Subject: Racing quadcopters for our venues

Hello,

We run an indoor and outdoor drone racing league, and we own, maintain and repair every craft that our pilots fly. We need about 1,000 ready-built FPV racing quadcopters a year: 227 mm from motor to motor across the diagonal, in the 5 inch propeller class.

Each craft must weigh no more than 400 g without its pack, and carry 350 g: a pack strapped on and an action camera. On a full six-cell pack we want thrust of at least eight times the take-off weight, in bursts of up to ten seconds. Size the structure for 17 N of lift at each rotor. Packs run from three to six cells, 11.1 to 25.2 V, with XT60 plugs. With propellers on, the craft must fit a case 320 mm square inside.

Our spares must fit. Motors mount by four M3 screws on a 16 mm circle, propellers go on a 5 mm shaft with an M5 nut, and flight electronics use the 30.5 mm square pattern. We already own the digital video sets: a transmitter unit of 38 x 44 x 14.4 mm that takes 7.4 to 17.6 V, a camera 20 mm wide with an M2 hole in each side, and an antenna with a 13 mm cap. Pilots set the camera by hand, anywhere from 10 to 45 degrees up.

They crash daily, into gates, grass and concrete, in dry weather with dust about. Frame damage, a broken propeller or a bent rotor must be put right beside the track with hand keys and no soldering. The rotors must stop when the pilot switches them off or the radio link is lost.

Regards,
Fleet manager

## Design

## What eight times the weight asks for

At the brief's limits the craft takes off at 400 + 350 = 750 g, or 7.4 N. Eight times that is 59 N, so each rotor must lift 14.7 N. The structure is sized for 17 N.

A three-blade propeller, 129.4 mm across, should lift about 16 N at 31,000 rpm and take 0.18 N m. A motor of 1,960 rpm/V gives 60 / (2π × 1,960) = 0.0049 N m an ampere, so it draws 37 A; I allow 40 A a motor and 160 A for the craft. The back EMF at that speed is 31,000 / 1,960 = 15.8 V, well under a full pack's 25.2 V.

## Four rotors in a 320 mm case

With one rotor at the nose, a propeller would turn right in front of the camera. Set as a square X, the nose is clear, the motors stand 160.5 mm apart and the swept outline is 290 mm square. Neighbouring blade tips clear each other by 31 mm.

## A frame that breaks in small pieces

One plate with four arms has the fewest joints, but one broken arm would then mean lifting out all the electronics. I use four loose arms, clamped between a 2 mm bottom plate and two 1.5 mm braces. Each arm has two M3 bolts 20 mm apart; the inner one runs on into a standoff.

The arm is 6.5 mm wide and 6 mm thick. At the outer bolt, 62.4 mm from the motor, 17 N makes 1,060 N mm. The hole leaves 3.3 mm of width, so the stress is 1,060 / (3.3 × 6² / 6) = 54 MPa, perhaps twice that at the hole's edge. Held rigidly at that bolt, the tip rises 0.16 mm. With 45 g at the tip the arm rings near 240 Hz, less with the give of a bolted joint. An arm 4 mm thick would ring near 130 Hz, closer to the motions that the flight controller has to correct.

Carbon laminate would be lighter. I choose aluminium 7075-T6 because it has the same strength in every direction, and so allows motor pads hollowed to a 2.5 mm floor and a 0.8 mm rim. The price is mass, and arms that stay bent after a hard crash. At 1,000 craft a year the plates are milled from sheet, which needs no dies; every inner corner has a radius for the cutter.

## Stacking the electronics between four posts

The video unit and the speed controller are each 44 mm long. End to end they need 88 mm, but the standoff rows leave 56.6 mm clear. So everything stacks: speed controller, flight controller, then the video unit. From the bottom plate up, the heights are 1.8 mm of thin nut, 13.6 of grommets and boards, 3 of stack nut, 2.7 of saddle, 14.4 of video unit and 2 of squeezed foam. That is 37.5 mm, which the arm, brace and 30 mm standoff add up to.

The saddle is printed in PA12, since it joins nut skirts, corner walls and a camera stop in one piece without a tool. The pack straps underneath on a 3 mm rubber pad, so it bears on rubber and not on the 1.65 mm screw heads. That leaves the top plate for the action camera, whose strap has a 26 mm lane between the foam pads. The craft therefore lands on its pack, and a lithium pack crushed on concrete can catch fire. A hard guard must cover its underside and front end. Its size waits for the measurements of the fleet's packs, how the strap holds it has to be worked out, and drop tests must set the thickness. Its mass comes out of the 18 g left below the limit.

## Motors that come apart from below

Each bell turns on two 684 bearings in a tube of the motor base. Thrust passes from the propeller nut down the shaft to an end screw and washer, then through an O-ring to the lower bearing, which bears up against a shoulder. The O-ring also preloads both bearings. At full thrust it squeezes further and the rotor rises slightly; how far is to be tested.

The journal slips through the bearings. A 7 mm hole in the arm passes the 6 mm washer, so a rotor comes off with one small key while the stator stays in place. Bases, bells and shafts are turned; the shaft is then hardened and ground. Stators, magnets and bearings are bought.

The propellers are moulded in polycarbonate in two hands. Diagonal rotors turn the same way and neighbours the opposite way, so the four torques cancel and the craft can yaw without tilting.

## 160 amperes for ten seconds

The pack lead is 12 AWG, 3.3 mm² of copper. At 160 A it warms by about 12 K a second, and faster as it heats, so a ten-second burst from cold ends under 170 °C. The insulation is silicone, usually good for 200 °C. By the same sum, a burst that starts above about 40 °C passes that, as it may in a race. Thicker wire or a limit on repeated bursts has to be worked out before release. So do the 20 AWG motor leads, which carry more current per mm².

In the speed controller, each bridge conducts through two 1.8 milliohm transistors: 4 × 40² × 0.0036 = 23 W, before shunts and switching. Still air won't carry that away, so the board depends on the airflow of flight and on short bursts. The transistors stand 40 V, and a suppressor holds surges under 35 V.

The video unit can't take a six-cell pack directly, so the flight controller feeds it 9 V. Three leads a motor lie on top of each arm under clear tape. The pack lead is tied to the bottom plate, so that a pull on the plug doesn't reach the solder.

## A camera and an antenna that give

Two TPU mounts slide over the front standoffs and grip the camera between M2 screws, whose friction holds the tilt. Each mount is open on its outer side at the standoff's flats, so a spanner reaches them with the camera in place. The saddle's finger stops it at 5 and 50 degrees. The antenna sits in a TPU holder that leans 30 degrees aft and folds when the craft lands on it. All three TPU pieces are moulded.

## Building and repairing it

Stack screws go into the bottom plate first, then arms, braces, bolts and standoffs. The motors follow, then the speed controller with its fourteen leads soldered from above, the flight controller, saddle, camera and video unit. The top plate goes on with the antenna, and the propellers last.

To change an arm, undo four motor screws and two bolts, one of them with a nut, and cut the tape; the motor stays on its leads and the arm slides out. The other bolt is thread-locked and would turn a plain round standoff with it. So each standoff has two flats, set to face fore and aft, and a 4 mm spanner up to 3 mm thick holds it from the side. The flats lie beyond the tapped thread and leave 12.7 mm² of metal, against 12.6 at the tapped ends.

## Check against the brief

- **Diagonal and propeller class:** met, 227 mm and 5.1 inch.
- **Case:** met, 290 mm square against 320.
- **Mass:** the pieces add up to about 360 g and the leads to about 12 g, and I allow 10 g for the components on the two boards. That makes 382 g, under 400 g, but without the pack's guard; the first craft is to be weighed with it.
- **Payload:** 350 g is provided for, with a strap place below and one above. The straps themselves aren't part of the craft, and the hold in a crash is to be tested.
- **Thrust:** 4 × 16 = 64 N against 7.4 N at 400 g plus payload, which leaves room for the pack's guard, is about 8.7 to one. To be tested.
- **17 N a rotor:** met for the arm, with 54 MPa at its weakest section and perhaps 108 at the hole's edge, against about 500 MPa at yield and 160 in fatigue. The plates at its root and the O-ring in the thrust path are to be tested.
- **Ten-second bursts:** not shown. The pack lead is worked out above for a cold start only. The plug is rated at 60 A, so its temperature at 160 A is to be tested, as is the speed controller's in flight. If the plug overheats, the current must be capped or the buyer asked to accept a larger plug.
- **Packs, 11.1 to 25.2 V, XT60:** met by the ratings. Three cells give much less thrust.
- **Motor, propeller, stack and video interfaces:** met in size. A nut that works loose throws a propeller, and on a shaft that ended flush with the nut, the nylon ring would sit partly on the chamfer. So the shaft runs two threads, 2 × 0.8 = 1.6 mm, past the nut. The ring's grip is to be tested.
- **Camera tilt:** met, 5 to 50 degrees against the 10 to 45 asked for.
- **Trackside repair:** met for propellers and rotors. For arms it is to be tested that the spanner holds each standoff against its thread-locked bolt. A bent bottom plate means taking most of the craft apart, and a burnt winding still needs soldering. The plate's repair stays open: it has to be tried beside the track, and the plate divided if it can't be done there.
- **Stop:** the radio's switch or loss of its signal shuts all four bridges; to be tested on every craft. There is no fuse, so pulling the plug is the only other cut-off.
- **Dust and crashes:** missed for the pack until its guard is worked out; the rest is to be tested. The motors are open for cooling, with only bearing shields against dust.

Other weak spots remain. The lens stands about 12 mm ahead of its mounts at low tilt. The video unit's flanks stick out past the top plate. If crash tests damage either, the mounts must reach further forward or the top plate grow wider. The rotors pass the arms' ringing speed, near 14,000 rpm, in normal flight, so each is balanced to G6.3. That is done without its propeller, so the shake at that speed is to be tested with propellers on.

The model below still lacks the pack's guard. That holds up its release, because people could be hurt.

design.py (build123d, millimetres) builds the pieces and their assembly, and ends with product, the parts list, where each made piece names the folder of its shop programs. Its other words: bodies: what moves as one, the first standing still; joins: how the copies of a body hold; joints: a tree, each at 0 in the pose drawn; holds_by: the pair that keeps a setting, or hand, or load; flexible: thin and springy; stops: copies that meet at the end of a range; cables: drawn only; order: each copy with the way it comes from, and how far; show: about six seconds of the product at work; in_place: wound, tied or threaded where it sits; yearly: how many are made in a year; spec: the ratings, loads, sizes and flows of such a product; drives: what moves each axis; tools: tool points with their payload; balances: it walks, flies, swims or balances. Part 1 of 2:

FILE: design.py
"""FPV racing quadcopter, 5 inch, 227 mm. The nose points to -y; the origin lies on the floor under the middle of the motors."""
import math

from build123d import *


BASED = (Align.CENTER, Align.CENTER, Align.MIN)
HANGING = (Align.CENTER, Align.CENTER, Align.MAX)
CORNERS = [(-1, -1), (1, -1), (1, 1), (-1, 1)]  # motors 1 to 4
HANDS = [1, -1, 1, -1]  # 1 turns anticlockwise, seen from above
BOTH = (-1, 1)

# Frame
WHEELBASE = 227
MOTOR_XY = WHEELBASE / 2 / math.sqrt(2)
POST_X, POST_Y = 14.3, 30.8  # standoffs, on the inner arm bolts
ARM_L = math.hypot(MOTOR_XY - POST_X, MOTOR_XY - POST_Y)
ARM_ANGLE = math.atan2(MOTOR_XY - POST_Y, MOTOR_XY - POST_X)
BOLT_PITCH = 20
BOLT_X, BOLT_Y = POST_X + BOLT_PITCH * math.cos(ARM_ANGLE), POST_Y + BOLT_PITCH * math.sin(ARM_ANGLE)
M3_CLEAR = 3.2
BUTTON_H = 1.65  # ISO 7380 M3 head
GRIP_W, GRIP_L, GRIP_T, GRIP_CORNER = 21, 58, 3, 3  # the pack's rubber seat, which keeps it off the screw heads
BOTTOM_T, ARM_T, BRACE_T, TOP_T = 2, 6, 1.5, 2
POST_D, POST_L = 5, 30
POST_TAP, POST_DRILL = 8, 11
POST_FLATS, POST_FLATS_Z, POST_FLATS_H = 4, 8.5, 3.2  # for a spanner from the side, beyond the tapped thread
Z_BOTTOM = GRIP_T
Z_ARM = Z_BOTTOM + BOTTOM_T
Z_PAD = Z_ARM + ARM_T
Z_DECK = Z_PAD + BRACE_T
Z_TOP = Z_DECK + POST_L
ARM_W = 6.5
EAR_R = 3.8
WAIST_X = 19
FOOT_PCD = 16  # motor foot: 4 x M3 on a 16 mm circle
SHAFT_WAY_D = 7
PAD_FLOOR, PAD_RIM = 2.5, 0.8  # the motor pad is hollowed from below, with room round the screws' heads
STACK_PITCH = 30.5  # the 30.5 x 30.5 flight stack pattern
WINDOW_R = 0.8
BIG_HEX, SMALL_HEX = 20, 11.4  # across flats
SMALL_HEX_X, SMALL_HEX_Y = 8.5, 18.7
STRAP_X, STRAP_SLOT_W, STRAP_SLOT_L = 13.5, 2.5, 22  # for the pack's strap, 20 x 1.5
TIE_X, TIE_Y, TIE_W, TIE_T, TIE_HEAD = -12, 22.65, 2.5, 0.9, 4  # the pack lead is tied down to the bottom plate
TIE_ROOM, TIE_SLOT_L = 4.1, 3.6
SINK_D = 6  # DIN 7991 M3 head
HOLDER_SCREW_X, HOLDER_SCREW_Y, HOLDER_SCREW_CLEAR, HOLDER_SINK_D = 7, 28.5, 2.4, 4


def mirrored_x(half):
    """A whole outline from its +x half, which runs from -y to +y."""
    return half + [(-x, y, r) for x, y, r in half[::-1] if x]


def mirrored_y(half):
    """A whole outline from its +y half, which runs from +x to -x."""
    return half + [(x, -y, r) for x, y, r in half[::-1] if y]


def slot(x, y, wide, long):
    """A slot with round ends, so wide along x and so long along y."""
    r = min(wide, long) / 2
    return [(x + s * (wide / 2 - r), y + s * (long / 2 - r), r) for s in BOTH]


def hexagon(x, y, flats):
    reach = (flats / 2 - WINDOW_R) / math.cos(math.radians(30))
    return [(x + reach * math.cos(math.radians(a)), y + reach * math.sin(math.radians(a)), WINDOW_R) for a in range(30, 390, 60)]


# Outlines are arcs (x, y, radius), anticlockwise, joined by their tangents; a negative radius is a hollow.
MOTOR_PAD = [(15, 1.5, 3.5), (12.4, 9.7, -3.5), (6.1, 6, 3.7), (0, 10.9, -3.5), (-6.1, 6, 3.7)]
ARM_OUTLINE = mirrored_y([*MOTOR_PAD, (-17.5, ARM_W / 2 + 7, -7), (-ARM_L, 0, ARM_W / 2)])
ARM_POCKET = [(x, y, r - PAD_RIM) for x, y, r in mirrored_y(MOTOR_PAD)]
BOTTOM_OUTLINE = mirrored_y(mirrored_x([(WAIST_X + 8, 22.2, -8), (BOLT_X, BOLT_Y, EAR_R), (0, 34.6, -3.3)]))
BRACE_OUTLINE = mirrored_x([(0, 19.5, -10), (POST_X, POST_Y, 5), (BOLT_X, BOLT_Y, EAR_R), (0, 76.3, -40)])
TOP_OUTLINE = mirrored_x([(0, -28.3, -1.5), (POST_X, -POST_Y, 3.7), (20.2, -24.3, -4), (20.2, 24.3, -4), (POST_X, POST_Y, 3.7), (12, 32, 3.6), (5.5, 36.5, -4)])
TOP_WINDOWS = [hexagon(0, 0, BIG_HEX)] + [hexagon(sx * SMALL_HEX_X, sy * SMALL_HEX_Y, SMALL_HEX) for sx, sy in CORNERS]
BOTTOM_WINDOWS = ([slot(s * STRAP_X, 0, STRAP_SLOT_W, STRAP_SLOT_L) for s in BOTH]
                  + [slot(TIE_X, TIE_Y + s * (TIE_ROOM + TIE_T) / 2, TIE_SLOT_L, 2 * WINDOW_R) for s in BOTH])
POSTS = [(sx * POST_X, sy * POST_Y) for sx, sy in CORNERS]
BOLTS = [(sx * BOLT_X, sy * BOLT_Y) for sx, sy in CORNERS]
STACK = [(sx * STACK_PITCH / 2, sy * STACK_PITCH / 2) for sx, sy in CORNERS]
FEET = [(sx * FOOT_PCD / 2 / math.sqrt(2), sy * FOOT_PCD / 2 / math.sqrt(2)) for sx, sy in CORNERS]
ARM_BOLTS = [(-ARM_L, 0), (BOLT_PITCH - ARM_L, 0)]
BRACE_BOLTS = POSTS[2:] + BOLTS[2:]
HOLDER_SCREWS = [(s * HOLDER_SCREW_X, HOLDER_SCREW_Y) for s in BOTH]

# Motor: 2207 outrunner, 12 slots, 14 poles, 1960 rpm/V. Heights count from its foot.
MOTOR_D, MOTOR_H = 28, 34.6  # the shaft runs two threads past the propeller nut
FOOT_H, FOOT_R, FOOT_DISC_D = 3.6, 2.9, 22.4
FOOT_OUTLINE = [arc for k in range(4) for arc in (
    (9.6 * math.cos(k * math.pi / 2), 9.6 * math.sin(k * math.pi / 2), -3.2),
    (FOOT_PCD / 2 * math.cos((k + 0.5) * math.pi / 2), FOOT_PCD / 2 * math.sin((k + 0.5) * math.pi / 2), FOOT_R))]
NECK_D, TUBE_D, TUBE_TOP, TUBE_BORE = 12.4, 10.96, 15.2, 8
BEARING_BORE, BEARING_D, BEARING_W, INNER_RING_D = 4, 9, 4, 5.6  # 684 bearing
BALL_D, BALL_PCD = 1.2, 6.3
BEARING_SEAT_D = BEARING_D - 0.01  # N7
BEARING_Z = (2.8, TUBE_TOP - BEARING_W)
ORING_CORD, ORING_FITTED = 1, 0.8  # under the lower inner ring; it preloads both bearings and takes up 0.1 either way
SHAFT_END = BEARING_Z[0] - ORING_FITTED
STATOR_D, STATOR_H, STATOR_BORE, STATOR_Z, SLOTS = 22, 7, 11, 7.2, 12
YOKE_R, SHOE_R, TOOTH_W, SLOT_MOUTH, COIL_RISE = 6.6, 10.2, 1.6, 1.1, 1.5
LINK_R, LINK_D = 8.4, 1.2  # the wires that link the coils
POLES, AIR_GAP, MAGNET_ARC = 14, 0.2, 21
RING_Z, RING_H, RING_BORE = 6.4, 10.3, 26.2
BELL_Z = RING_Z + RING_H
SPIGOT_H, SPIGOT_D, SPIGOT_BORE = BELL_Z - STATOR_Z - STATOR_H, RING_BORE + 0.05, 24.8
COMB_H, COMB_D, COMB_PLAY = 1.2, RING_BORE - 0.1, 0.4  # teeth on the spigot space the magnets; the play is in degrees
PUTTY_ARC, PUTTY_W, PUTTY_H = 18, 1.2, 0.7
RIM_H, SEAT_H, SEAT_D, CROWN_H = 0.9, 3.2, 11.5, 2.4
SPOKE_PAIRS, SPOKE_PAIR_W, SPOKE_SLOT_W = 5, 4.8, 2.2
VENT_R0, VENT_R1, VENT_CORNER = 6.8, 12.35, 1.1
SEAT_Z = BELL_Z + SEAT_H
STUD_D, STUD_THREAD = 5, 10.1  # M5 propeller shaft
PRESS_D, JOURNAL_D = STUD_D + 0.03, BEARING_BORE - 0.01  # the journal slips through both bearings by hand
STEP_D, STEP_H, COLLAR_D = 5.4, 0.3, 6.5
HOLLOW_D, HOLLOW_L = 2.5, 12
END_SCREW_D, END_TAP, END_DRILL = 2.5, 5, 7.5
END_WASHER_D, END_WASHER_T = 6, 0.5
BELL_ANGLES = [-54, -93, -101, -71]

# Propeller: 5.1 inch, three blades
BLADES, HUB_D, HUB_H, HUB_DRAFT = 3, 13.5, 7, 0.6
HUB_BORE, HUB_LAND = STUD_D, 3  # a land without draft centres the hub on the plain shank of the 5 mm shaft
POCKETS, POCKET_R, POCKET_W, POCKET_ARC, POCKET_H = 6, 4.65, 1.6, 26, 5.4
WELL_R, WELL_D, WELL_H, WELL_ANGLE = 4.4, 2.4, 0.2, 180 / POCKETS  # three pointed wells on the ribs, under the nut's flange: the gate lies sunk in one, the others keep the balance
CAMBER, BLADE_EDGE = 0.05, 0.7
BLADE = [  # radius, leading edge (across, high), trailing edge (across, high), thickness
    (4.5, 3.7, 5.7, -4.0, 1.1, 2.4), (9, 5.2, 6.2, -7.0, 0.8, 2.0), (16, 6.3, 6.5, -8.1, 0.7, 1.6), (23, 7.0, 6.4, -7.5, 0.8, 1.4),
    (31, 7.2, 6.0, -6.1, 1.1, 1.3), (40, 6.9, 5.4, -4.8, 1.7, 1.2), (49, 6.0, 4.8, -4.0, 2.2, 1.2), (56, 4.7, 4.3, -3.3, 2.6, 1.2),
    (61, 3.6, 4.1, -2.5, 2.9, 1.2), (63.5, 2.7, 3.9, -2.0, 3.0, 1.2), (64.7, 1.3, 3.7, -1.3, 3.1, 1.1)]
PROP_ANGLES = [89, 91, 5, 172]

# Flight stack
BOARD_T, BOARD_HOLE, BOARD_CORNER = 1.6, 4, 3
ESC_W, FC_W, TAB_W, TAB_Y = 39, 37, 18, 24.5
THIN_NUT_H, STACK_NUT_H, GROMMET_D, GROMMET_LIP = 1.8, 3, 6, 2.6
GROMMET_H = BOARD_T + 2 * GROMMET_LIP
Z_GROMMET = Z_ARM + THIN_NUT_H
Z_ESC = Z_GROMMET + GROMMET_LIP
Z_FC = Z_ESC + GROMMET_H
Z_STACK_NUT = Z_GROMMET + 2 * GROMMET_H
Z_SADDLE = Z_STACK_NUT + STACK_NUT_H
PHASE_X, PHASE_PITCH, PHASE_HOLE = 17.6, 3.9, 1.6
PHASE_YS = [(k + 0.5) * PHASE_PITCH for k in range(3)]
SUPPLY_X, SUPPLY_Y, SUPPLY_HOLE = 4.2, 21, 2.8
SH_PITCH, SH_DEEP, SH_HIGH, SH_PLUG_OUT, SH_GRIP = 1, 4.25, 2.95, 2.2, 0.04  # JST SH side-entry socket
ESC_SOCKET_Y, FC_SOCKET_Y, VIDEO_SOCKET_X = ESC_W / 2 - 0.6, FC_W / 2 - 0.6, -4

# Air unit and what carries it
AIR_W, AIR_L, AIR_H, AIR_CORNER = 37.8, 44, 14.4, 4
PAD_L, PAD_W, PAD_T, PAD_CORNER, PAD_FITTED = 8, 5, 3, 1, 2
PAD_Y = 17  # the pads leave a lane of 26 under the top plate, for an action camera's strap
Z_AIR = Z_TOP - PAD_FITTED - AIR_H
SADDLE_H = Z_AIR - Z_SADDLE
SADDLE_RAIL, SADDLE_WALL, SADDLE_PLAY, SADDLE_HOLE, SADDLE_HORN = 4, 1.4, 0.2, 3.6, 4.5
SKIRT_BORE, SKIRT_H = 6.7, 2.5  # over each stack nut
AIR_SOCKET_Z, JACK_X, JACK_Z, JACK_D, JACK_L = 3, 4, 5, 2.4, 2.5
USB_Z = 8
BOOT_Z = 10.6

# Camera and its mounts
CAMERA_W, CAMERA_H, CAMERA_FRONT, CAMERA_FULL, CAMERA_TAPER, CAMERA_BACK = 20.1, 21.1, 3.5, 6.5, 6.5, 12
CAMERA_TAP, CAMERA_SHOULDER = 3.6, 3
CAMERA_RISE, CAMERA_TILT = 3, 25  # lens axis above the pivot; degrees up
LENS_D, LENS_L, GLASS_D = 15.3, 10.5, 8.5
LENS_THREAD_D, LENS_THREAD_L = 12, 4  # M12 x 0.5 lens mount
FACE_SCREWS, FACE_SCREW_D, FACE_SCREW_L, FACE_SINK = [(sx * 7.5, sy * 7.9) for sx, sy in CORNERS], 1.4, 3, 1
PIVOT_AHEAD, PIVOT_CLEAR, PIVOT_SINK_D, PIVOT_SEAT = 5.1, 2.2, 3.9, 1.1
PIVOT = (0, -POST_Y - PIVOT_AHEAD, Z_DECK + POST_L / 2)
MOUNT_R, MOUNT_NOSE, MOUNT_FACE, MOUNT_FOOT, MOUNT_CHIN = 3.9, 8, 4.5, 5.2, 7
MOUNT_IN = POST_X - CAMERA_W / 2
MOUNT_L = POST_L
MOUNT_BORE, MOUNT_LAND, MOUNT_MOUTH = POST_D - 0.05, 6, POST_D + 0.25  # it stretches over the standoff at its middle only, and slides by hand
TILT_RANGE = (5, 50)  # degrees up
STOP_R, STOP_T, STOP_ABOVE, STOP_BELOW = 1, 2.2, 8, 4  # a finger of the saddle meets the shoulder behind the camera, so far above and below its pivot

# Antenna and its holder; heights count along the stem
HOLDER_AT, HOLDER_LEAN = (0, 40.7, Z_TOP - 2.5), 30
STEM_D, COLLAR_R = 12, 8.2
STEM_BORE = 7.6  # the antenna's plug passes through it
HEAD_D, HEAD_Z, HEAD_EAVES, HEAD_TOP = 18, 18, 30, 38
BLOCK_W, BLOCK_FRONT = 19.5, 24.5
BLOCK_T, HOLDER_DRAFT = 6, 0.6
HOLDER_FOOT = (HOLDER_AT[2] - Z_TOP + BLOCK_T) / math.cos(math.radians(HOLDER_LEAN))
HOLDER_SCREW_L, HOLDER_WASHER_D, HOLDER_WASHER_T = 12, 5, 0.3
CAP_D, CAP_Z, CAP_L, MAST_D, MAST_END = 13, 23, 16, 3, 4
CUP_BORE = CAP_D - 0.2  # at its floor; the cup stretches over the cap

# Battery plug: XT60 with pins, and the capacitor beside it
XT_W, XT_H, XT_L, XT_PITCH, XT_PIN, XT_MOUTH, XT_CUP = 8.3, 15.8, 16, 7.2, 3.5, 7.5, 4
PLUG_AT, PLUG_YAW, PLUG_PITCH, PLUG_ROLL = (-40.9, -7.8, 13.7), -6, -14, 13
CAN_D, CAN_L, CAN_DROP, CAN_SPLAY = 10, 20, 1.5, 10
SLEEVE_T, SLEEVE_FROM, SLEEVE_TO = 0.3, 2, 16
CUP_SLEEVE_L, CUP_SLEEVE_T = 5, 0.35  # over each solder cup

# Leads
LEAD_D, SUPPLY_D, SIGNAL_D, VIDEO_D, COAX_D = 1.8, 4, 0.8, 1.8, 1.2
LEAD_PITCH, TAPE_FROM, TAPE_L, TAPE_T = 1.9, 19, 8, 0.15
TIED_H, TIED_SLOPE, LEAD_SEAT_L = 7.5, 15, 4  # the pack's lower wire over the bottom plate where it is tied, and its climb there
TIED_PITCH = TIE_ROOM / math.cos(math.radians(TIED_SLOPE))


def tangents(arcs, grow=0):
    """For each arc of an outline, grown by so much: where it starts, its middle, where it ends, and its radius."""
    normals = []
    for (x0, y0, r0), (x1, y1, r1) in zip(arcs, arcs[1:] + arcs[:1]):
        normals.append(math.atan2(y1 - y0, x1 - x0) - math.acos((r0 - r1) / math.hypot(x1 - x0, y1 - y0)))
    spans = []
    for (x, y, r), start, end in zip(arcs, normals[-1:] + normals, normals):
        turn = (end - start) % math.tau if r > 0 else -((start - end) % math.tau)
        spans.append((*[(x + (r + grow) * math.cos(start + f * turn), y + (r + grow) * math.sin(start + f * turn)) for f in (0, 0.5, 1)], r + grow))
    return spans


def outline(arcs, grow=0):
    spans = tangents(arcs, grow)
    with BuildSketch() as sketch:
        with BuildLine():
            for span, following in zip(spans, spans[1:] + spans[:1]):
                ThreePointArc(*span[:3])
                Line(span[2], following[0])
        make_face()
    return sketch.sketch


def frame_plate(arcs, thickness, holes, windows=()):
    with BuildPart() as plate:
        with BuildSketch():
            add(outline(arcs))
            for window in windows:
                add(outline(window), mode=Mode.SUBTRACT)
            with Locations(*holes):
                Circle(M3_CLEAR / 2, mode=Mode.SUBTRACT)
        extrude(amount=thickness)
    return plate.part


def turned(profile):
    """The solid of a half section, given as (radius, height) corners."""
    with BuildPart() as body:
        with BuildSketch(Plane.XZ):
            with BuildLine():
                Polyline(*profile, close=True)
            make_face()
        revolve(axis=Axis.Z)
    return body.part


def drill_hole(d, depth):
    """A blind hole from z = 0 downward, with a 118 degree point."""
    return turned([(0, 0), (0, -depth - 0.3 * d), (d / 2, -depth), (d / 2, 0)])


# ---------------------------------------------------------------- frame

def make_bottom_plate():
    return frame_plate(BOTTOM_OUTLINE, BOTTOM_T, POSTS + BOLTS + STACK, BOTTOM_WINDOWS)


def make_arm():
    with BuildPart() as arm:
        add(frame_plate(ARM_OUTLINE, ARM_T, ARM_BOLTS + FEET))
        Cylinder(SHAFT_WAY_D / 2, ARM_T, align=BASED, mode=Mode.SUBTRACT)
        extrude(outline(ARM_POCKET), amount=ARM_T - PAD_FLOOR, dir=(0, 0, 1), mode=Mode.SUBTRACT)
    return arm.part


def make_brace():
    return frame_plate(BRACE_OUTLINE, BRACE_T, BRACE_BOLTS)


def make_top_plate():
    with BuildPart() as plate:
        add(frame_plate(TOP_OUTLINE, TOP_T, POSTS, TOP_WINDOWS))
        with Locations(*[(x, y, TOP_T) for x, y in POSTS]):
            CounterSinkHole(M3_CLEAR / 2, SINK_D / 2, counter_sink_angle=90)
        with Locations(*[(x, y, TOP_T) for x, y in HOLDER_SCREWS]):
            CounterSinkHole(HOLDER_SCREW_CLEAR / 2, HOLDER_SINK_D / 2, counter_sink_angle=90)
    return plate.part


def make_standoff():
    with BuildPart() as post:
        Cylinder(POST_D / 2, POST_L, align=BASED)
        chamfer(post.edges().filter_by(GeomType.CIRCLE), 0.3)
        with Locations(Location((0, 0, POST_L)), Location((0, 0, 0), (180, 0, 0))):
            add(drill_hole(2.5, POST_DRILL), mode=Mode.SUBTRACT)
            Cylinder(1.5, POST_TAP, align=HANGING, mode=Mode.SUBTRACT)  # M3
        with Locations(*[(0, s * (POST_FLATS + POST_D) / 2, POST_FLATS_Z) for s in BOTH]):
            Box(POST_D, POST_D, POST_FLATS_H, align=BASED, mode=Mode.SUBTRACT)
    return post.part


# ---------------------------------------------------------------- motor

def make_motor_base():
    seat, lead = BEARING_SEAT_D / 2, 0.3
    low, high = BEARING_Z[0] + BEARING_W, BEARING_Z[1]
    with BuildPart() as base:
        with BuildSketch():
            add(outline(FOOT_OUTLINE))
            with Locations(*FEET):
                Circle(1.5, mode=Mode.SUBTRACT)  # M3
        extrude(amount=FOOT_H)
        add(turned([(0, FOOT_H), (NECK_D / 2, FOOT_H), (NECK_D / 2, STATOR_Z), (TUBE_D / 2, STATOR_Z), (TUBE_D / 2, TUBE_TOP - lead), (TUBE_D / 2 - lead, TUBE_TOP), (0, TUBE_TOP)]))
        add(turned([(0, 0), (seat + lead, 0), (seat, lead), (seat, low), (TUBE_BORE / 2, low), (TUBE_BORE / 2, high), (seat, high),
                    (seat, TUBE_TOP - lead), (seat + lead, TUBE_TOP), (0, TUBE_TOP)]), mode=Mode.SUBTRACT)  # two 684 seats
    return base.part


def make_stator_core():
    with BuildPart() as core:
        with BuildSketch():
            Circle(STATOR_D / 2)
            Circle(SHOE_R, mode=Mode.SUBTRACT)
            with PolarLocations(SHOE_R, SLOTS, 180 / SLOTS):
                Rectangle(3, SLOT_MOUTH, mode=Mode.SUBTRACT)
            with PolarLocations((YOKE_R + SHOE_R) / 2, SLOTS):
                Rectangle(SHOE_R - YOKE_R + 0.6, TOOTH_W)
            Circle(YOKE_R)
            Circle(STATOR_BORE / 2, mode=Mode.SUBTRACT)
        extrude(amount=STATOR_H)
        chamfer(core.edges().filter_by(GeomType.CIRCLE).group_by(SortBy.RADIUS)[0], 0.3)
    return core.part


def make_coil():
    with BuildPart() as coil:
        for r, width, rise in ((YOKE_R + 0.2, 3.3, COIL_RISE - 0.3), (SHOE_R - 0.35, 4.8, COIL_RISE)):
            with BuildSketch(Plane.YZ.offset(r)):
                with Locations((0, STATOR_H / 2)):
                    RectangleRounded(width, STATOR_H + 2 * rise, rise)
        loft()
        Box(STATOR_D, TOOTH_W, STATOR_H, align=BASED, mode=Mode.SUBTRACT)
    return coil.part


def make_stator_winding():
    with BuildPart() as winding:
        with BuildSketch(Plane.XY.offset(-COIL_RISE - LINK_D / 2)):
            Circle(LINK_R + LINK_D / 2)
            Circle(LINK_R - LINK_D / 2, mode=Mode.SUBTRACT)
        extrude(amount=LINK_D)
        with PolarLocations(0, SLOTS):
            add(make_coil())
    return winding.part


def make_flux_ring():
    bore, outer = RING_BORE / 2, MOTOR_D / 2
    return turned([(bore, 0), (outer - 0.3, 0), (outer, 0.3), (outer, RING_H), (bore + 0.3, RING_H), (bore, RING_H - 0.3)])


def make_magnet():
    with BuildPart() as magnet:
        with BuildSketch(Plane.XZ):
            with Locations((STATOR_D / 2 + AIR_GAP, 0)):
                Rectangle((RING_BORE - STATOR_D) / 2 - AIR_GAP - 0.03, STATOR_H, align=Align.MIN)
        revolve(axis=Axis.Z, revolution_arc=MAGNET_ARC)
    return magnet.part


def bell_vent(turn):
    """The arcs of one wide vent, between two spoke pairs; it is centred on the angle turn."""
    def corner(r, side):
        a = turn + side * (math.pi / SPOKE_PAIRS - math.asin((SPOKE_PAIR_W / 2 + VENT_CORNER) / r))
        return r * math.cos(a), r * math.sin(a), VENT_CORNER
    inner, outer, crown = VENT_R0 + VENT_CORNER, VENT_R1 - VENT_CORNER, VENT_R1 - 1
    return [corner(inner, -1), corner(outer, -1), (math.cos(turn), math.sin(turn), crown), corner(outer, 1), corner(inner, 1)]


BELL_VENTS = [bell_vent((k + 0.5) * math.tau / SPOKE_PAIRS) for k in range(SPOKE_PAIRS)]
BELL_SLOTS = [[(r * math.cos(k * math.tau / SPOKE_PAIRS), r * math.sin(k * math.tau / SPOKE_PAIRS), SPOKE_SLOT_W / 2)
               for r in (VENT_R0 + SPOKE_SLOT_W, VENT_R1 - SPOKE_SLOT_W / 2)] for k in range(SPOKE_PAIRS)]
BELL_TOP = [(MOTOR_D / 2, RIM_H - 0.4), (MOTOR_D / 2 - 0.6, RIM_H), (SEAT_D / 2 + SEAT_H - CROWN_H, CROWN_H), (SEAT_D / 2, SEAT_H)]


def make_bell():
    bore, spigot, comb, tips = STUD_D / 2, SPIGOT_D / 2, COMB_D / 2, -SPIGOT_H - COMB_H
    with BuildPart() as notch:
        with BuildSketch(Plane.XZ.rotated((0, 0, -COMB_PLAY / 2))):
            with Locations((STATOR_D / 2, tips)):
                Rectangle((MOTOR_D - STATOR_D) / 2, COMB_H, align=Align.MIN)
        revolve(axis=Axis.Z, revolution_arc=MAGNET_ARC + COMB_PLAY)
    with BuildPart() as bell:
        add(turned([(bore + 0.3, 0), (SPIGOT_BORE / 2, 0), (SPIGOT_BORE / 2, tips), (comb - 0.2, tips), (comb, tips + 0.2), (comb, -SPIGOT_H), (spigot, 0.3 - SPIGOT_H), (spigot, 0),
                    (MOTOR_D / 2, 0), *BELL_TOP, (bore, SEAT_H), (bore, 0.3)]))
        with BuildSketch():
            for vent in BELL_VENTS + BELL_SLOTS:
                add(outline(vent))
        extrude(amount=SEAT_H, mode=Mode.SUBTRACT)
        with PolarLocations(0, POLES):
            add(notch.part, mode=Mode.SUBTRACT)
    return bell.part


def make_balancing_putty():
    """A dab in the flux ring's mouth; the balancing machine gives its size and place, for grade G6.3"""
    with BuildPart() as putty:
        with BuildSketch(Plane.XZ):
            with Locations((RING_BORE / 2, 0)):
                Rectangle(PUTTY_W, PUTTY_H, align=Align.MAX)
        revolve(axis=Axis.Z, revolution_arc=PUTTY_ARC)
    return putty.part


def make_shaft():
    end, journal, stud = SHAFT_END, JOURNAL_D / 2, STUD_D / 2
    with BuildPart() as shaft:
        add(turned([(0, end), (journal - 0.2, end), (journal, end + 0.2), (journal, TUBE_TOP), (STEP_D / 2, TUBE_TOP), (STEP_D / 2, TUBE_TOP + STEP_H),
                    (COLLAR_D / 2, TUBE_TOP + STEP_H), (COLLAR_D / 2, BELL_Z), (PRESS_D / 2, BELL_Z), (PRESS_D / 2, SEAT_Z - 0.3), (stud, SEAT_Z),
                    (stud, MOTOR_H - 0.5), (stud - 0.5, MOTOR_H), (0, MOTOR_H)]))
        with Locations((0, 0, MOTOR_H)):
            add(drill_hole(HOLLOW_D, HOLLOW_L), mode=Mode.SUBTRACT)
        with Locations(Location((0, 0, end), (180, 0, 0))):
            add(drill_hole(2.05, END_DRILL), mode=Mode.SUBTRACT)
            Cylinder(END_SCREW_D / 2, END_TAP, align=HANGING, mode=Mode.SUBTRACT)  # M2.5
    return shaft.part


def ring(bore, outside, width):
    return turned([(bore / 2, 0), (outside / 2, 0), (outside / 2, width), (bore / 2, width)])


def make_inner_ring():
    with BuildPart() as inner:
        add(ring(BEARING_BORE, INNER_RING_D, BEARING_W))
        chamfer(inner.edges().filter_by(GeomType.CIRCLE).group_by(SortBy.RADIUS)[0], 0.15)
        with Locations((0, 0, BEARING_W / 2)):
            Torus(BALL_PCD / 2, BALL_D / 2 + 0.03, mode=Mode.SUBTRACT)
    return inner.part


def make_outer_ring():
    with BuildPart() as outer:
        add(ring(INNER_RING_D + 0.1, BEARING_D, BEARING_W))
        chamfer(outer.edges().filter_by(GeomType.CIRCLE).group_by(SortBy.RADIUS)[-1], 0.15)
        with Locations((0, 0, 0), (0, 0, BEARING_W)):
            Cylinder(BEARING_D / 2 - 0.7, 0.6, mode=Mode.SUBTRACT)  # the shields lie below the faces
        with Locations((0, 0, BEARING_W / 2)):
            Torus(BALL_PCD / 2, BALL_D / 2)
    return outer.part


def make_o_ring():
    with BuildPart() as o_ring:
        Torus((BEARING_BORE + ORING_CORD) / 2, ORING_CORD / 2)
    return o_ring.part


def make_end_washer():
    return ring(END_SCREW_D + 0.1, END_WASHER_D, END_WASHER_T)


# ---------------------------------------------------------------- propeller

def camber_line(row, u):
    """The point of a blade section's mean line at the fraction u of its chord."""
    r, lead_y, lead_z, trail_y, trail_z, _ = row
    return Vector(r, lead_y + (trail_y - lead_y) * u, lead_z + (trail_z - lead_z) * u + 4 * CAMBER * (lead_y - trail_y) * u * (1 - u))


def blade_section(row):
    stations = (0, 0.08, 0.2, 0.4, 0.6, 0.8, 1)
    fullness = (0, 0.6, 0.9, 1, 0.9, 0.65, 0)
    upper, lower = ([camber_line(row, u) + Vector(0, 0, side * (BLADE_EDGE + (row[5] - BLADE_EDGE) * f) / 2) for u, f in zip(stations, fullness)] for side in (1, -1))
    return Face(Wire([Edge.make_spline(upper, parameters=list(stations)), Edge.make_line(upper[-1], lower[-1]),
                      Edge.make_spline(lower, parameters=list(stations)), Edge.make_line(lower[0], upper[0])]))


def make_propeller_ccw():
    bore, draft = HUB_BORE / 2, HUB_H * math.tan(math.radians(HUB_DRAFT))
    with BuildPart() as blade:
        loft([blade_section(row) for row in BLADE])
    with BuildPart() as propeller:
        add(turned([(0, 0), (HUB_D / 2 - draft / 2, 0), (HUB_D / 2, HUB_H / 2), (HUB_D / 2 - draft / 2, HUB_H), (0, HUB_H)]))
        with PolarLocations(0, BLADES):
            add(blade.part)
        add(turned([(0, 0), (bore + 0.3, 0), (bore, 0.3), (bore, HUB_LAND), (bore + draft, HUB_H), (0, HUB_H)]), mode=Mode.SUBTRACT)
        with BuildSketch():
            for k in range(POCKETS):
                with BuildLine(mode=Mode.PRIVATE) as middle:
                    CenterArc((0, 0), POCKET_R, k * 360 / POCKETS - POCKET_ARC / 2, POCKET_ARC)
                SlotArc(middle.edges()[0], POCKET_W)
        extrude(amount=POCKET_H, taper=1, mode=Mode.SUBTRACT)
        with Locations((0, 0, HUB_H)):
            with PolarLocations(WELL_R, BLADES, WELL_ANGLE):
                add(drill_hole(WELL_D, WELL_H), mode=Mode.SUBTRACT)
    return propeller.part


def make_propeller_cw():
    with BuildPart() as propeller:
        add(make_propeller_ccw())
        mirror(about=Plane.XZ, mode=Mode.REPLACE)
    return propeller.part


# ---------------------------------------------------------------- soft and printed pieces

def mount_bore():
    land, mouth, lead = MOUNT_BORE / 2, MOUNT_MOUTH / 2, 0.4
    lower = [(0, 0), (mouth + lead, 0), (mouth, lead), (land, (MOUNT_L - MOUNT_LAND) / 2)]
    return turned(lower + [(r, MOUNT_L - z) for r, z in lower[::-1]])


def make_camera_mount_right():
    """Sleeved on a standoff, which is its z axis; the camera lies on its -x side, and draws out forward once its screws are out."""
    with BuildPart() as mount:
        with BuildSketch():
            add(outline([(0.5 - MOUNT_IN, 0.5 - MOUNT_NOSE, 0.5), (MOUNT_FACE - MOUNT_IN - 0.7, 1 - MOUNT_NOSE, 1), (0, 0, MOUNT_R), (2 - MOUNT_IN, MOUNT_R - 2, 2)]))
        extrude(amount=MOUNT_L)
        with BuildSketch(Plane.YZ):
            Polygon((-MOUNT_NOSE, 0), (-MOUNT_FOOT, 0), (-MOUNT_NOSE, MOUNT_CHIN), align=None)
        extrude(amount=2 * MOUNT_R, both=True, mode=Mode.SUBTRACT)
        add(mount_bore(), mode=Mode.SUBTRACT)
        with Locations(Location((-PIVOT_SEAT, -PIVOT_AHEAD, POST_L / 2), (0, 90, 0))):
            Cylinder(PIVOT_SINK_D / 2, 2 * MOUNT_R, align=BASED, mode=Mode.SUBTRACT)
            Cylinder(PIVOT_CLEAR / 2, MOUNT_IN, align=HANGING, mode=Mode.SUBTRACT)
        with Locations((-POST_FLATS / 2, -MOUNT_FOOT, POST_FLATS_Z)):
            Box(2 * POST_D, 2 * POST_D, POST_FLATS_H, align=(Align.MIN, Align.MIN, Align.MIN), mode=Mode.SUBTRACT)  # the spanner's way to the standoff's flats
    return mount.part


def make_camera_mount_left():
    with BuildPart() as mount:
        add(make_camera_mount_right())
        mirror(about=Plane.YZ, mode=Mode.REPLACE)
    return mount.part


HOLDER = Location(HOLDER_AT, (-HOLDER_LEAN, 0, 0))
UNDER_PLATE = HOLDER.inverse() * Location((0, BLOCK_FRONT, Z_TOP))  # the front top edge of the holder's block
HOLDER_HOLES = [UNDER_PLATE * Location((x, y - BLOCK_FRONT, 0)) for x, y in HOLDER_SCREWS]


def above_rim():
    """What lies above the cup's rim, which rises to a tongue in front and behind."""
    head = HEAD_D / 2
    with BuildPart() as room:
        with BuildSketch(Plane.XZ):
            with Locations((0, HEAD_EAVES)):
                Rectangle(HEAD_D + 4, HEAD_D, align=(Align.CENTER, Align.MIN))
            add(outline(mirrored_x([(head - 1, HEAD_EAVES - 1.2, 1.5), (head - 0.3, HEAD_EAVES + 4.6, -3), (0, HEAD_TOP - 3.2, 3.2)])), mode=Mode.SUBTRACT)
        extrude(amount=head + 2, both=True)
    return room.part


def holder_bore():
    slope, low, high = math.tan(math.radians(HOLDER_DRAFT)), -2 * BLOCK_T, HEAD_TOP + 1
    return turned([(0, low), (STEM_BORE / 2 + slope * (CAP_Z - low), low), (STEM_BORE / 2, CAP_Z), (CUP_BORE / 2, CAP_Z), (CUP_BORE / 2 + slope * (high - CAP_Z), high), (0, high)])


def make_antenna_holder():
    """Its stem is the z axis, and folds aside when the craft lands on it; the block at its foot is bolted up against the top plate."""
    stem, head, half = STEM_D / 2, HEAD_D / 2, BLOCK_W / 2
    with BuildPart() as holder:
        with BuildSketch(Plane.XY.offset(-2 * BLOCK_T)):
            Polygon((half, 0), (-half, 0), (0.3 - half, -20), (half - 0.3, -20), align=None)
        extrude(amount=2 * BLOCK_T)
        split(bisect_by=Plane((0, 0, -1.4), z_dir=(0, -0.05, 1)), keep=Keep.BOTTOM)
        split(bisect_by=Plane(UNDER_PLATE), keep=Keep.BOTTOM)
        split(bisect_by=Plane(UNDER_PLATE).offset(-BLOCK_T), keep=Keep.TOP)
        split(bisect_by=Plane(UNDER_PLATE * Rot(90, 0, 0)), keep=Keep.BOTTOM)
        with BuildSketch(Plane.XZ):
            with BuildLine():
                Line((stem, 4), (stem, HEAD_Z))
                TangentArc((head, HEAD_Z + 4), (stem, HEAD_Z), tangent=(0, -1))
                Polyline((head, HEAD_Z + 4), (head, HEAD_TOP + 1), (0, HEAD_TOP + 1), (0, -HOLDER_FOOT), (COLLAR_R, -HOLDER_FOOT), (COLLAR_R, -1))
                RadiusArc((COLLAR_R, -1), (stem, 4), -7)
            make_face()
        revolve(axis=Axis.Z)
        add(above_rim(), mode=Mode.SUBTRACT)
        add(holder_bore(), mode=Mode.SUBTRACT)
        with Locations(*HOLDER_HOLES):
            Cylinder(HOLDER_SCREW_CLEAR / 2, BLOCK_T, align=HANGING, mode=Mode.SUBTRACT)
    return holder.part


def stop_end(tilt, height):
    """The corner of the saddle's finger that the camera's shoulder meets at that tilt, at that height over the pivot."""
    y, z, a = CAMERA_FULL - CAMERA_FRONT + STOP_R, height, math.radians(tilt)
    return PIVOT[1] + y * math.cos(a) + z * math.sin(a), PIVOT[2] - Z_SADDLE + z * math.cos(a) - y * math.sin(a), STOP_R


def make_saddle():
    """Drops over the four stack nuts and rests on them; the air unit lies between its four corner walls"""
    corners = [Location((sx * (AIR_W / 2 - AIR_CORNER), sy * (AIR_L / 2 - AIR_CORNER), 0), (0, 0, 90 * k - 180)) for k, (sx, sy) in enumerate(CORNERS)]
    inner, skirt, top, lead = AIR_CORNER + SADDLE_PLAY, SKIRT_BORE / 2, SADDLE_H + SADDLE_HORN, 0.5
    outer = inner + SADDLE_WALL
    with BuildPart() as wall:
        with BuildSketch(Plane.XZ):
            Polygon((inner, SADDLE_H), (outer, SADDLE_H), (outer, top), (inner + lead, top), (inner, top - 2 * lead), align=None)
        revolve(axis=Axis.Z, revolution_arc=90)
    with BuildPart() as saddle:
        with BuildSketch():
            Rectangle(STACK_PITCH + SADDLE_RAIL, STACK_PITCH + SADDLE_RAIL)
            Rectangle(STACK_PITCH - SADDLE_RAIL, STACK_PITCH - SADDLE_RAIL, mode=Mode.SUBTRACT)
            with Locations(*corners):
                Circle(outer)
            with Locations(*STACK):
                Circle(skirt + SADDLE_WALL)
                Circle(SADDLE_HOLE / 2, mode=Mode.SUBTRACT)
        extrude(amount=SADDLE_H)
        with Locations(*corners):
            add(wall.part)
        with Locations(*STACK):
            add(turned([(skirt, 0), (skirt, lead - SKIRT_H), (skirt + lead, -SKIRT_H), (skirt + SADDLE_WALL, -SKIRT_H), (skirt + SADDLE_WALL, 0)]))
        with BuildSketch(Plane.YZ.offset((CAMERA_SHOULDER - CAMERA_W) / 2)):
            add(outline([(-STACK_PITCH / 2, SADDLE_H / 2, SADDLE_H / 2), (-AIR_L / 2 - 2, SADDLE_H + 2, -2), stop_end(TILT_RANGE[1], STOP_ABOVE), stop_end(TILT_RANGE[0], -STOP_BELOW)]))
        extrude(amount=STOP_T / 2, both=True)
    return saddle.part


def make_lead_seat():
    """The cable tie draws the pack lead down on it, so that a pull on the plug doesn't reach the solder"""
    with BuildPart() as seat:
        Box(LEAD_SEAT_L, TIE_ROOM, TIED_H - 1.4, align=BASED)
        with Locations(Location((0, 0, TIED_H), (0, 90 - TIED_SLOPE, 0))):
            Cylinder(SUPPLY_D / 2, 3 * LEAD_SEAT_L, mode=Mode.SUBTRACT)
    return seat.part


def make_grip_pad():
    with BuildPart() as pad:
        with BuildSketch():
            RectangleRounded(GRIP_W, GRIP_L, GRIP_CORNER)
        extrude(amount=GRIP_T)
    return pad.part


def make_foam_pad():
    with BuildPart() as pad:
        with BuildSketch():
            RectangleRounded(PAD_L, PAD_W, PAD_CORNER)
        extrude(amount=PAD_T)
    return pad.part


def make_grommet():
    lip, waist, bore = GROMMET_D / 2, BOARD_HOLE / 2, 1.55
    return turned([(bore, 0), (lip - 0.5, 0), (lip, 0.5), (lip, GROMMET_LIP), (waist, GROMMET_LIP), (waist, GROMMET_H - GROMMET_LIP), (lip, GROMMET_H - GROMMET_LIP),
                   (lip, GROMMET_H - 0.5), (lip - 0.5, GROMMET_H), (bore, GROMMET_H)])


def make_lead_tape():
    """Two turns of clear tape round an arm and its three leads; x runs along the arm."""
    section = [(ARM_W / 2, 0, 0.01), (ARM_W / 2, ARM_T, 0.01), (LEAD_PITCH, ARM_T + 0.95, 1), (-LEAD_PITCH, ARM_T + 0.95, 1), (-ARM_W / 2, ARM_T, 0.01), (-ARM_W / 2, 0, 0.01)]
    with BuildPart() as tape:
        with BuildSketch(Plane.YZ):
            add(outline(section, TAPE_T))
            add(outline(section), mode=Mode.SUBTRACT)
        extrude(amount=-TAPE_L)
    return tape.part


def make_cable_tie():
    """Drawn tight round the pack lead and its seat, and through the bottom plate, whose underside is z = 0; its tail is cut off"""
    r, corner = TIE_ROOM / 2, 0.01
    top = BOTTOM_T + TIED_H + 1.5 * TIED_PITCH + TIE_W / 2 * math.tan(math.radians(TIED_SLOPE))
    section = [(corner - r, 0, corner), (r - corner, 0, corner), (0, top - r, r)]
    with BuildPart() as tie:
        with BuildSketch(Plane.YZ):
            add(outline(section, TIE_T))
            add(outline(section), mode=Mode.SUBTRACT)
        extrude(amount=TIE_W / 2, both=True)
        with Locations((0, r + TIE_T / 2, top - r)):
            Box(TIE_HEAD - 1, 3, TIE_HEAD, align=(Align.CENTER, Align.MIN, Align.CENTER))
    return tie.part


# ---------------------------------------------------------------- boards and their plugs

def square_board(width):
    return [(sx * (width / 2 - BOARD_CORNER), sy * (width / 2 - BOARD_CORNER), BOARD_CORNER) for sx, sy in CORNERS]


FC_OUTLINE = square_board(FC_W)
ESC_OUTLINE = mirrored_x([*square_board(ESC_W)[1:3], (TAB_W / 2 + 1.5, ESC_W / 2 + 1.5, -1.5), (TAB_W / 2 - 2.5, TAB_Y - 2.5, 2.5)])


def bare_board(arcs):
    with BuildPart() as board:
        with BuildSketch():
            add(outline(arcs))
            with Locations(*STACK):
                Circle(BOARD_HOLE / 2, mode=Mode.SUBTRACT)
        extrude(amount=BOARD_T)
    return board.part


def make_speed_controller():
    with BuildPart() as board:
        add(bare_board(ESC_OUTLINE))
        with Locations(*[(sx * PHASE_X, sy * y) for sx, sy in CORNERS for y in PHASE_YS]):
            Hole(PHASE_HOLE / 2)
        with Locations(*[(s * SUPPLY_X, SUPPLY_Y) for s in BOTH]):
            Hole(SUPPLY_HOLE / 2)
    return board.part


def make_flight_controller():
    return bare_board(FC_OUTLINE)


def make_socket(ways):
    """JST SH: it hangs under a board at z = 0, its mouth at y = 0 and open to -y."""
    with BuildPart() as socket:
        Box(ways * SH_PITCH + 2, SH_DEEP, SH_HIGH, align=(Align.CENTER, Align.MIN, Align.MAX))
        with Locations((0, 0, -0.5)):
            Box(ways * SH_PITCH + 0.6, 3, 1.9, align=(Align.CENTER, Align.MIN, Align.MAX), mode=Mode.SUBTRACT)
        with Locations((ways * SH_PITCH / 2, 0, -1.6)):
            Box(1.4, 3, 0.8, align=(Align.CENTER, Align.MIN, Align.MAX), mode=Mode.SUBTRACT)  # key
    return socket.part


def make_plug(ways, grip=SH_GRIP):
    """JST SH, as it sits in its socket."""
    with BuildPart() as plug:
        with Locations((0, 0, -0.1)):
            Box(ways * SH_PITCH + 1.6, SH_PLUG_OUT, SH_HIGH - 0.2, align=(Align.CENTER, Align.MAX, Align.MAX))
        with Locations((0, 0, -0.5)):
            Box(ways * SH_PITCH + 0.6 + grip, 2.8, 1.9, align=(Align.CENTER, Align.MIN, Align.MAX))
        with Locations((ways * SH_PITCH / 2, 0, -1.6)):
            Box(1.4, 2.8, 0.8, align=(Align.CENTER, Align.MIN, Align.MAX))  # key
    return plug.part


# ---------------------------------------------------------------- video link

AIR_SOCKET = Location((VIDEO_SOCKET_X, AIR_L / 2, AIR_SOCKET_Z - SH_HIGH / 2), (180, 0, 0))


def make_air_unit():
    with BuildPart() as unit:
        with BuildSketch():
            RectangleRounded(AIR_W, AIR_L, AIR_CORNER)
        extrude(amount=AIR_H)
        fillet(unit.edges().group_by(Axis.Z)[0] + unit.edges().group_by(Axis.Z)[-1], 1)
        with BuildSketch(Plane.XY.offset(AIR_H / 3)):  # seam of the two shells
            RectangleRounded(AIR_W + 1, AIR_L + 1, AIR_CORNER)
            RectangleRounded(AIR_W - 0.6, AIR_L - 0.6, AIR_CORNER - 0.3, mode=Mode.SUBTRACT)
        extrude(amount=0.3, mode=Mode.SUBTRACT)
        with BuildSketch(Plane.YZ.offset(AIR_W / 2)):  # USB-C socket and card slot
            with Locations((8, USB_Z)):
                SlotOverall(8.4, 2.6)
            with Locations((-7, USB_Z)):
                Rectangle(11.5, 1.2)
        extrude(amount=-5, mode=Mode.SUBTRACT)
        with Locations(Location((JACK_X, AIR_L / 2, JACK_Z), (90, 0, 0))):
            Cylinder(JACK_D / 2, JACK_L + 0.2, align=BASED, mode=Mode.SUBTRACT)  # MMCX jack
        with Locations(AIR_SOCKET):
            add(make_plug(6, grip=0), mode=Mode.SUBTRACT)
    return unit.part


def make_cable_boot():
    with BuildPart() as boot:
        with BuildSketch(Plane.XZ):
            RectangleRounded(5.4, 2.2, 0.4)
        extrude(amount=2)
    return boot.part


def make_camera():
    """It looks to -y; the x axis is its pivot."""
    face = Plane((0, -CAMERA_FRONT, CAMERA_RISE), x_dir=(1, 0, 0), z_dir=(0, -1, 0))
    with BuildPart() as camera:
        for depth, size in ((CAMERA_FULL, (CAMERA_W - 2 * CAMERA_SHOULDER, CAMERA_H - 2 * CAMERA_SHOULDER)), (CAMERA_FULL + CAMERA_TAPER, (CAMERA_BACK, CAMERA_BACK))):
            with BuildSketch(face.offset(-depth)):
                RectangleRounded(*size, 2.5)
        loft()
        with BuildSketch(face):
            RectangleRounded(CAMERA_W, CAMERA_H, 2.5)
        extrude(amount=-CAMERA_FULL)
        with BuildSketch(face):
            Circle(LENS_THREAD_D / 2)
            with Locations(*FACE_SCREWS):
                Circle(FACE_SCREW_D / 2)
        extrude(amount=-LENS_THREAD_L - 0.5, mode=Mode.SUBTRACT)
        with BuildSketch(face):
            with Locations(*FACE_SCREWS):
                Circle(1.5)
        extrude(amount=-FACE_SINK, mode=Mode.SUBTRACT)
        with BuildSketch(face.offset(-0.8)):  # cooling ribs
            with GridLocations(1.8, CAMERA_H, 8, 2):
                Rectangle(0.8, 1)
        extrude(amount=-CAMERA_FULL, mode=Mode.SUBTRACT)
        with BuildSketch(face.offset(-CAMERA_FULL - CAMERA_TAPER)):  # cable outlet
            RectangleRounded(5.4, 2.6, 0.4)
        extrude(amount=-2)
        with Locations(*[Location((s * CAMERA_W / 2, 0, 0), (0, s * 90, 0)) for s in BOTH]):
            Cylinder(1, CAMERA_TAP, align=HANGING, mode=Mode.SUBTRACT)  # M2
    return camera.part


def make_face_screw():
    with BuildPart() as head:
        Cylinder(1.25, 0.9, align=BASED)
        chamfer(head.edges().group_by(Axis.Z)[-1], 0.25)
        with Locations((0, 0, 0.9)):
            Box(1.5, 0.4, 1, mode=Mode.SUBTRACT)
            Box(0.4, 1.5, 1, mode=Mode.SUBTRACT)
        add(shank(FACE_SCREW_D, FACE_SCREW_L))
    return head.part


def make_lens_barrel():
    r = LENS_D / 2
    return turned([(0, -LENS_THREAD_L), (LENS_THREAD_D / 2, -LENS_THREAD_L), (LENS_THREAD_D / 2, 0), (r - 1.2, 0), (r - 1.2, 4), (r, 5), (r, LENS_L - 0.6), (r - 0.6, LENS_L),
                   (r - 1.1, LENS_L), (GLASS_D / 2, LENS_L - 0.6), (GLASS_D / 2, LENS_L - 1.5), (0, LENS_L - 1.5)])


def make_lens_glass():
    with BuildPart() as glass:
        with BuildSketch(Plane.XZ):
            with BuildLine():
                Polyline((0, 2.4), (0, 0), (GLASS_D / 2, 0), (GLASS_D / 2, 0.9))
                TangentArc((0, 2.4), (GLASS_D / 2, 0.9), tangent=(1, 0))
            make_face()
        revolve(axis=Axis.Z)
    return glass.part


def make_antenna():
    with BuildPart() as antenna:
        Cylinder(CAP_D / 2, CAP_L, align=BASED)
        fillet(antenna.edges().group_by(Axis.Z)[-1], 1.5)
        chamfer(antenna.edges().group_by(Axis.Z)[0], 0.8)
        Cylinder(MAST_D / 2, CAP_Z + MAST_END, align=HANGING)
    return antenna.part


def make_antenna_plug():
    """Right-angle MMCX; it is pushed in toward -y and its lead leaves downward"""
    with BuildPart() as plug:
        Box(3.6, 3.6, 3.6, align=(Align.CENTER, Align.MIN, Align.CENTER))
        Cylinder((JACK_D + 0.008) / 2, JACK_L, rotation=(90, 0, 0), align=BASED)
        with Locations((0, 1.8, 0)):
            Cylinder(1.1, 5, align=HANGING)
    return plug.part


# ---------------------------------------------------------------- battery plug

PLUG = Location(PLUG_AT) * Rot(0, 0, PLUG_YAW) * Rot(PLUG_PITCH, 0, 0) * Rot(0, PLUG_ROLL, 0) * Rot(90, 0, 0)  # its mouth is at z = 0 and opens to +z
CAN = Location(((XT_W + CAN_D) / 2 + 0.05, -CAN_DROP, 0), (0, -CAN_SPLAY, 0))
XT_OUTLINE = mirrored_x([(1.1, 1 - XT_H / 2, 1), (XT_W / 2 - 1, 3 - XT_H / 2, 1), (XT_W / 2 - 0.8, XT_H / 2 - 0.8, 0.8)])


def make_xt60_housing():
    with BuildPart() as housing:
        extrude(outline(XT_OUTLINE), amount=XT_L, dir=(0, 0, -1))
        extrude(outline(XT_OUTLINE, -0.7), amount=XT_MOUTH, dir=(0, 0, -1), mode=Mode.SUBTRACT)
        with GridLocations(0, XT_PITCH, 1, 2):
            Cylinder(XT_PIN / 2, XT_L, align=HANGING, mode=Mode.SUBTRACT)
    return housing.part


def make_xt60_pin():
    r, back = XT_PIN / 2, -XT_L - XT_CUP
    with BuildPart() as pin:
        add(turned([(0, -5), (r - 0.9, -5), (r - 0.9, -1), (r - 0.4, -1), (r, -1.6), (r, back), (r - 0.5, back), (r - 0.5, back + 3), (0, back + 3)]))
        Box(0.4, XT_PIN, 5, align=HANGING, mode=Mode.SUBTRACT)
    return pin.part


def make_capacitor():
    with BuildPart() as can:
        Cylinder(CAN_D / 2, CAN_L, align=HANGING)
        fillet(can.edges().filter_by(GeomType.CIRCLE), 0.6)
        Cylinder(CAN_D / 2 - 1.2, 0.6, align=HANGING, mode=Mode.SUBTRACT)
        with Locations((0, 0, 2.5 - CAN_L)):
            Torus(CAN_D / 2 + 0.3, 0.7, mode=Mode.SUBTRACT)
    return can.part


def make_capacitor_lid():
    with BuildPart() as lid:
        Cylinder(CAN_D / 2 - 1.2, 0.5, align=BASED)
        with Locations((0, 0, 0.5)):
            with PolarLocations(1.5, 3, 30):
                Box(3, 0.3, 0.3, mode=Mode.SUBTRACT)  # vent
    return lid.part

def make_cup_sleeve():
    bore = [(SUPPLY_D / 2, 0), (SUPPLY_D / 2, CUP_SLEEVE_L / 2 - 0.5), (XT_PIN / 2, CUP_SLEEVE_L / 2), (XT_PIN / 2, CUP_SLEEVE_L)]
    return turned(bore + [(r + CUP_SLEEVE_T, z) for r, z in bore[::-1]])


def make_plug_sleeve():
    with BuildPart() as sleeve:
        for grow, mode in ((SLEEVE_T, Mode.ADD), (0, Mode.SUBTRACT)):
            for depth in (SLEEVE_FROM, SLEEVE_TO):
                can = (CAN.position.X + depth * math.tan(math.radians(CAN_SPLAY)), -CAN_DROP, CAN_D / 2 + 0.05)
                with BuildSketch(Plane.XY.offset(-depth)):
                    add(outline([XT_OUTLINE[0], can, *XT_OUTLINE[2:]], grow))
            loft(ruled=True, mode=mode)
    return sleeve.part


# ---------------------------------------------------------------- fasteners

def hex_socket(flats, depth):
    with BuildPart() as socket:
        with BuildSketch():
            RegularPolygon(flats / 2, 6, major_radius=False)
        extrude(amount=-depth)
    return socket.part


def shank(d, length):
    return turned([(0, 0), (0, -length), (0.38 * d, -length), (d / 2, 0.12 * d - length), (d / 2, 0)])


def make_button_screw(d, length):
    """ISO 7380"""
    head_d, head_h, key = {2.5: (4.7, 1.4, 1.5), 3: (5.7, BUTTON_H, 2)}[d]
    with BuildPart() as screw:
        with BuildSketch(Plane.XZ):
            with BuildLine():
                Polyline((0.22 * head_d, head_h), (0, head_h), (0, 0), (head_d / 2, 0), (head_d / 2, 0.25))
                RadiusArc((head_d / 2, 0.25), (0.22 * head_d, head_h), -0.55 * head_d)
            make_face()
        revolve(axis=Axis.Z)
        add(shank(d, length))
        with Locations((0, 0, head_h)):
            add(hex_socket(key, 1), mode=Mode.SUBTRACT)
    return screw.part


def make_sunk_screw(d, length):
    """DIN 7991"""
    head_d, key, depth = {2: (HOLDER_SINK_D, 1.3, 0.8), 3: (SINK_D, 2, 1.1)}[d]
    with BuildPart() as screw:
        add(shank(d, length))
        Cone(d / 2, head_d / 2, (head_d - d) / 2, align=HANGING)
        add(hex_socket(key, depth), mode=Mode.SUBTRACT)
    return screw.part


def make_camera_screw():
    """ISO 4762 M2 x 6"""
    with BuildPart() as screw:
        Cylinder(1.9, 2, align=BASED)
        chamfer(screw.edges().group_by(Axis.Z)[-1], 0.15)
        add(shank(2, 6))
        with Locations((0, 0, 2)):
            add(hex_socket(1.5, 1.1), mode=Mode.SUBTRACT)
    return screw.part


def make_holder_washer():
    """ISO 7089 M2"""
    return ring(2.2, HOLDER_WASHER_D, HOLDER_WASHER_T)


def make_nut(d, flats, hexagon_h, height, flange=0):
    """A hexagon nut; above the hexagon is the crown that holds a nylon ring."""
    r, corner = flats / 2, flats / math.sqrt(3)
    with BuildPart() as nut:
        with BuildSketch():
            RegularPolygon(r, 6, major_radius=False)
        extrude(amount=hexagon_h)
        add(turned([(0, 0), (r - 0.1, 0), (corner + 0.1, 0.4), (corner + 0.1, hexagon_h - 0.4), (r - 0.1, hexagon_h), (0, hexagon_h)]), mode=Mode.INTERSECT)
        if height > hexagon_h:
            add(turned([(0, hexagon_h), (r - 0.15, hexagon_h), (r - 0.15, height - 0.5), (r - 0.3, height - 0.15), (r - 0.65, height), (0, height)]))
        if flange:
            add(turned([(0, 0), (flange / 2, 0), (flange / 2, 0.8), (r - 0.2, 1.6), (0, 1.6)]))
        Cylinder(d / 2, height, align=BASED, mode=Mode.SUBTRACT)
    return nut.part


# ---------------------------------------------------------------- places

def at(x, y, z, turn=0):
    return Location((x, y, z), (0, 0, turn))


def from_below(x, y, z):
    return Location((x, y, z), (180, 0, 0))


ARMS = [at(sx * MOTOR_XY, sy * MOTOR_XY, Z_ARM, math.degrees(math.atan2(sy * math.sin(ARM_ANGLE), sx * math.cos(ARM_ANGLE)))) for sx, sy in CORNERS]
MOTORS = [arm * at(0, 0, ARM_T) for arm in ARMS]
ROTORS = [at(sx * MOTOR_XY, sy * MOTOR_XY, Z_PAD, turn) for (sx, sy), turn in zip(CORNERS, BELL_ANGLES)]
PROPS = [at(sx * MOTOR_XY, sy * MOTOR_XY, Z_PAD + SEAT_Z, turn) for (sx, sy), turn in zip(CORNERS, PROP_ANGLES)]
CAMERA = Location(PIVOT, (-CAMERA_TILT, 0, 0))
CAMERA_FACE = CAMERA * Location((0, -CAMERA_FRONT, CAMERA_RISE), (90, 0, 0))
PIVOT_SCREWS = [Location((s * (POST_X - PIVOT_SEAT), *PIVOT[1:]), (0, s * 90, 0)) for s in BOTH]
STACK_SOCKETS = [at(0, -ESC_SOCKET_Y, Z_ESC), at(0, -FC_SOCKET_Y, Z_FC)]
VIDEO_SOCKETS = [from_below(VIDEO_SOCKET_X, FC_SOCKET_Y, Z_FC + BOARD_T), at(0, 0, Z_AIR) * AIR_SOCKET]

if __name__ == "__main__":
    arm, brace, standoff = make_arm(), make_brace(), make_standoff()
    base, core, winding = make_motor_base(), make_stator_core(), make_stator_winding()
    bell, flux_ring, magnet, shaft = make_bell(), make_flux_ring(), make_magnet(), make_shaft()
    inner_ring, outer_ring, end_washer, end_screw = make_inner_ring(), make_outer_ring(), make_end_washer(), make_button_screw(2.5, 4)
    propeller_ccw, propeller_cw, propeller_nut = make_propeller_ccw(), make_propeller_cw(), make_nut(5, 8, 4.4, 6.1, 11.8)
    motor_screw, arm_bolt, post_bolt, stack_screw = (make_button_screw(3, length) for length in (6, 14, 16, 22))
    arm_nut, stack_nut, thin_nut = make_nut(3, 5.5, 2.4, 4), make_nut(3, 5.5, 2, STACK_NUT_H), make_nut(3, 5.5, THIN_NUT_H, THIN_NUT_H)
    top_screw, camera_screw, holder_screw, face_screw = make_sunk_screw(3, 8), make_camera_screw(), make_sunk_screw(2, HOLDER_SCREW_L), make_face_screw()
    grommet, pad, tape, pin = make_grommet(), make_foam_pad(), make_lead_tape(), make_xt60_pin()
    cup_sleeve, o_ring, putty, holder_washer, holder_nut = make_cup_sleeve(), make_o_ring(), make_balancing_putty(), make_holder_washer(), make_nut(2, 4, 1.8, 2.8)
    stack_socket, stack_plug, video_plug = make_socket(8), make_plug(8), make_plug(6)
    assembly = Compound(children=[
        at(0, 0, Z_BOTTOM) * make_bottom_plate(),  # Bottom plate-1
        at(0, 0, 0) * make_grip_pad(),  # Grip pad-1
        *[place * arm for place in ARMS],  # Arm
        *[at(0, 0, Z_PAD, turn) * brace for turn in (180, 0)],  # Brace
        *[from_below(x, y, Z_BOTTOM) * arm_bolt for x, y in BOLTS],  # Arm bolt
        *[at(x, y, Z_DECK) * arm_nut for x, y in BOLTS],  # Arm nut
        *[from_below(x, y, Z_BOTTOM) * post_bolt for x, y in POSTS],  # Standoff bolt
        *[at(x, y, Z_DECK) * standoff for x, y in POSTS],  # Standoff
        at(0, 0, Z_TOP) * make_top_plate(),  # Top plate-1
        *[at(x, y, Z_TOP + TOP_T) * top_screw for x, y in POSTS],  # Top screw
        *[place * base for place in MOTORS],  # Motor base
        *[place * from_below(x, y, ARM_T - PAD_FLOOR) * motor_screw for place in ARMS for x, y in FEET],  # Motor screw
        *[place * at(0, 0, STATOR_Z) * core for place in MOTORS],  # Stator core
        *[place * at(0, 0, STATOR_Z) * winding for place in MOTORS],  # Stator winding
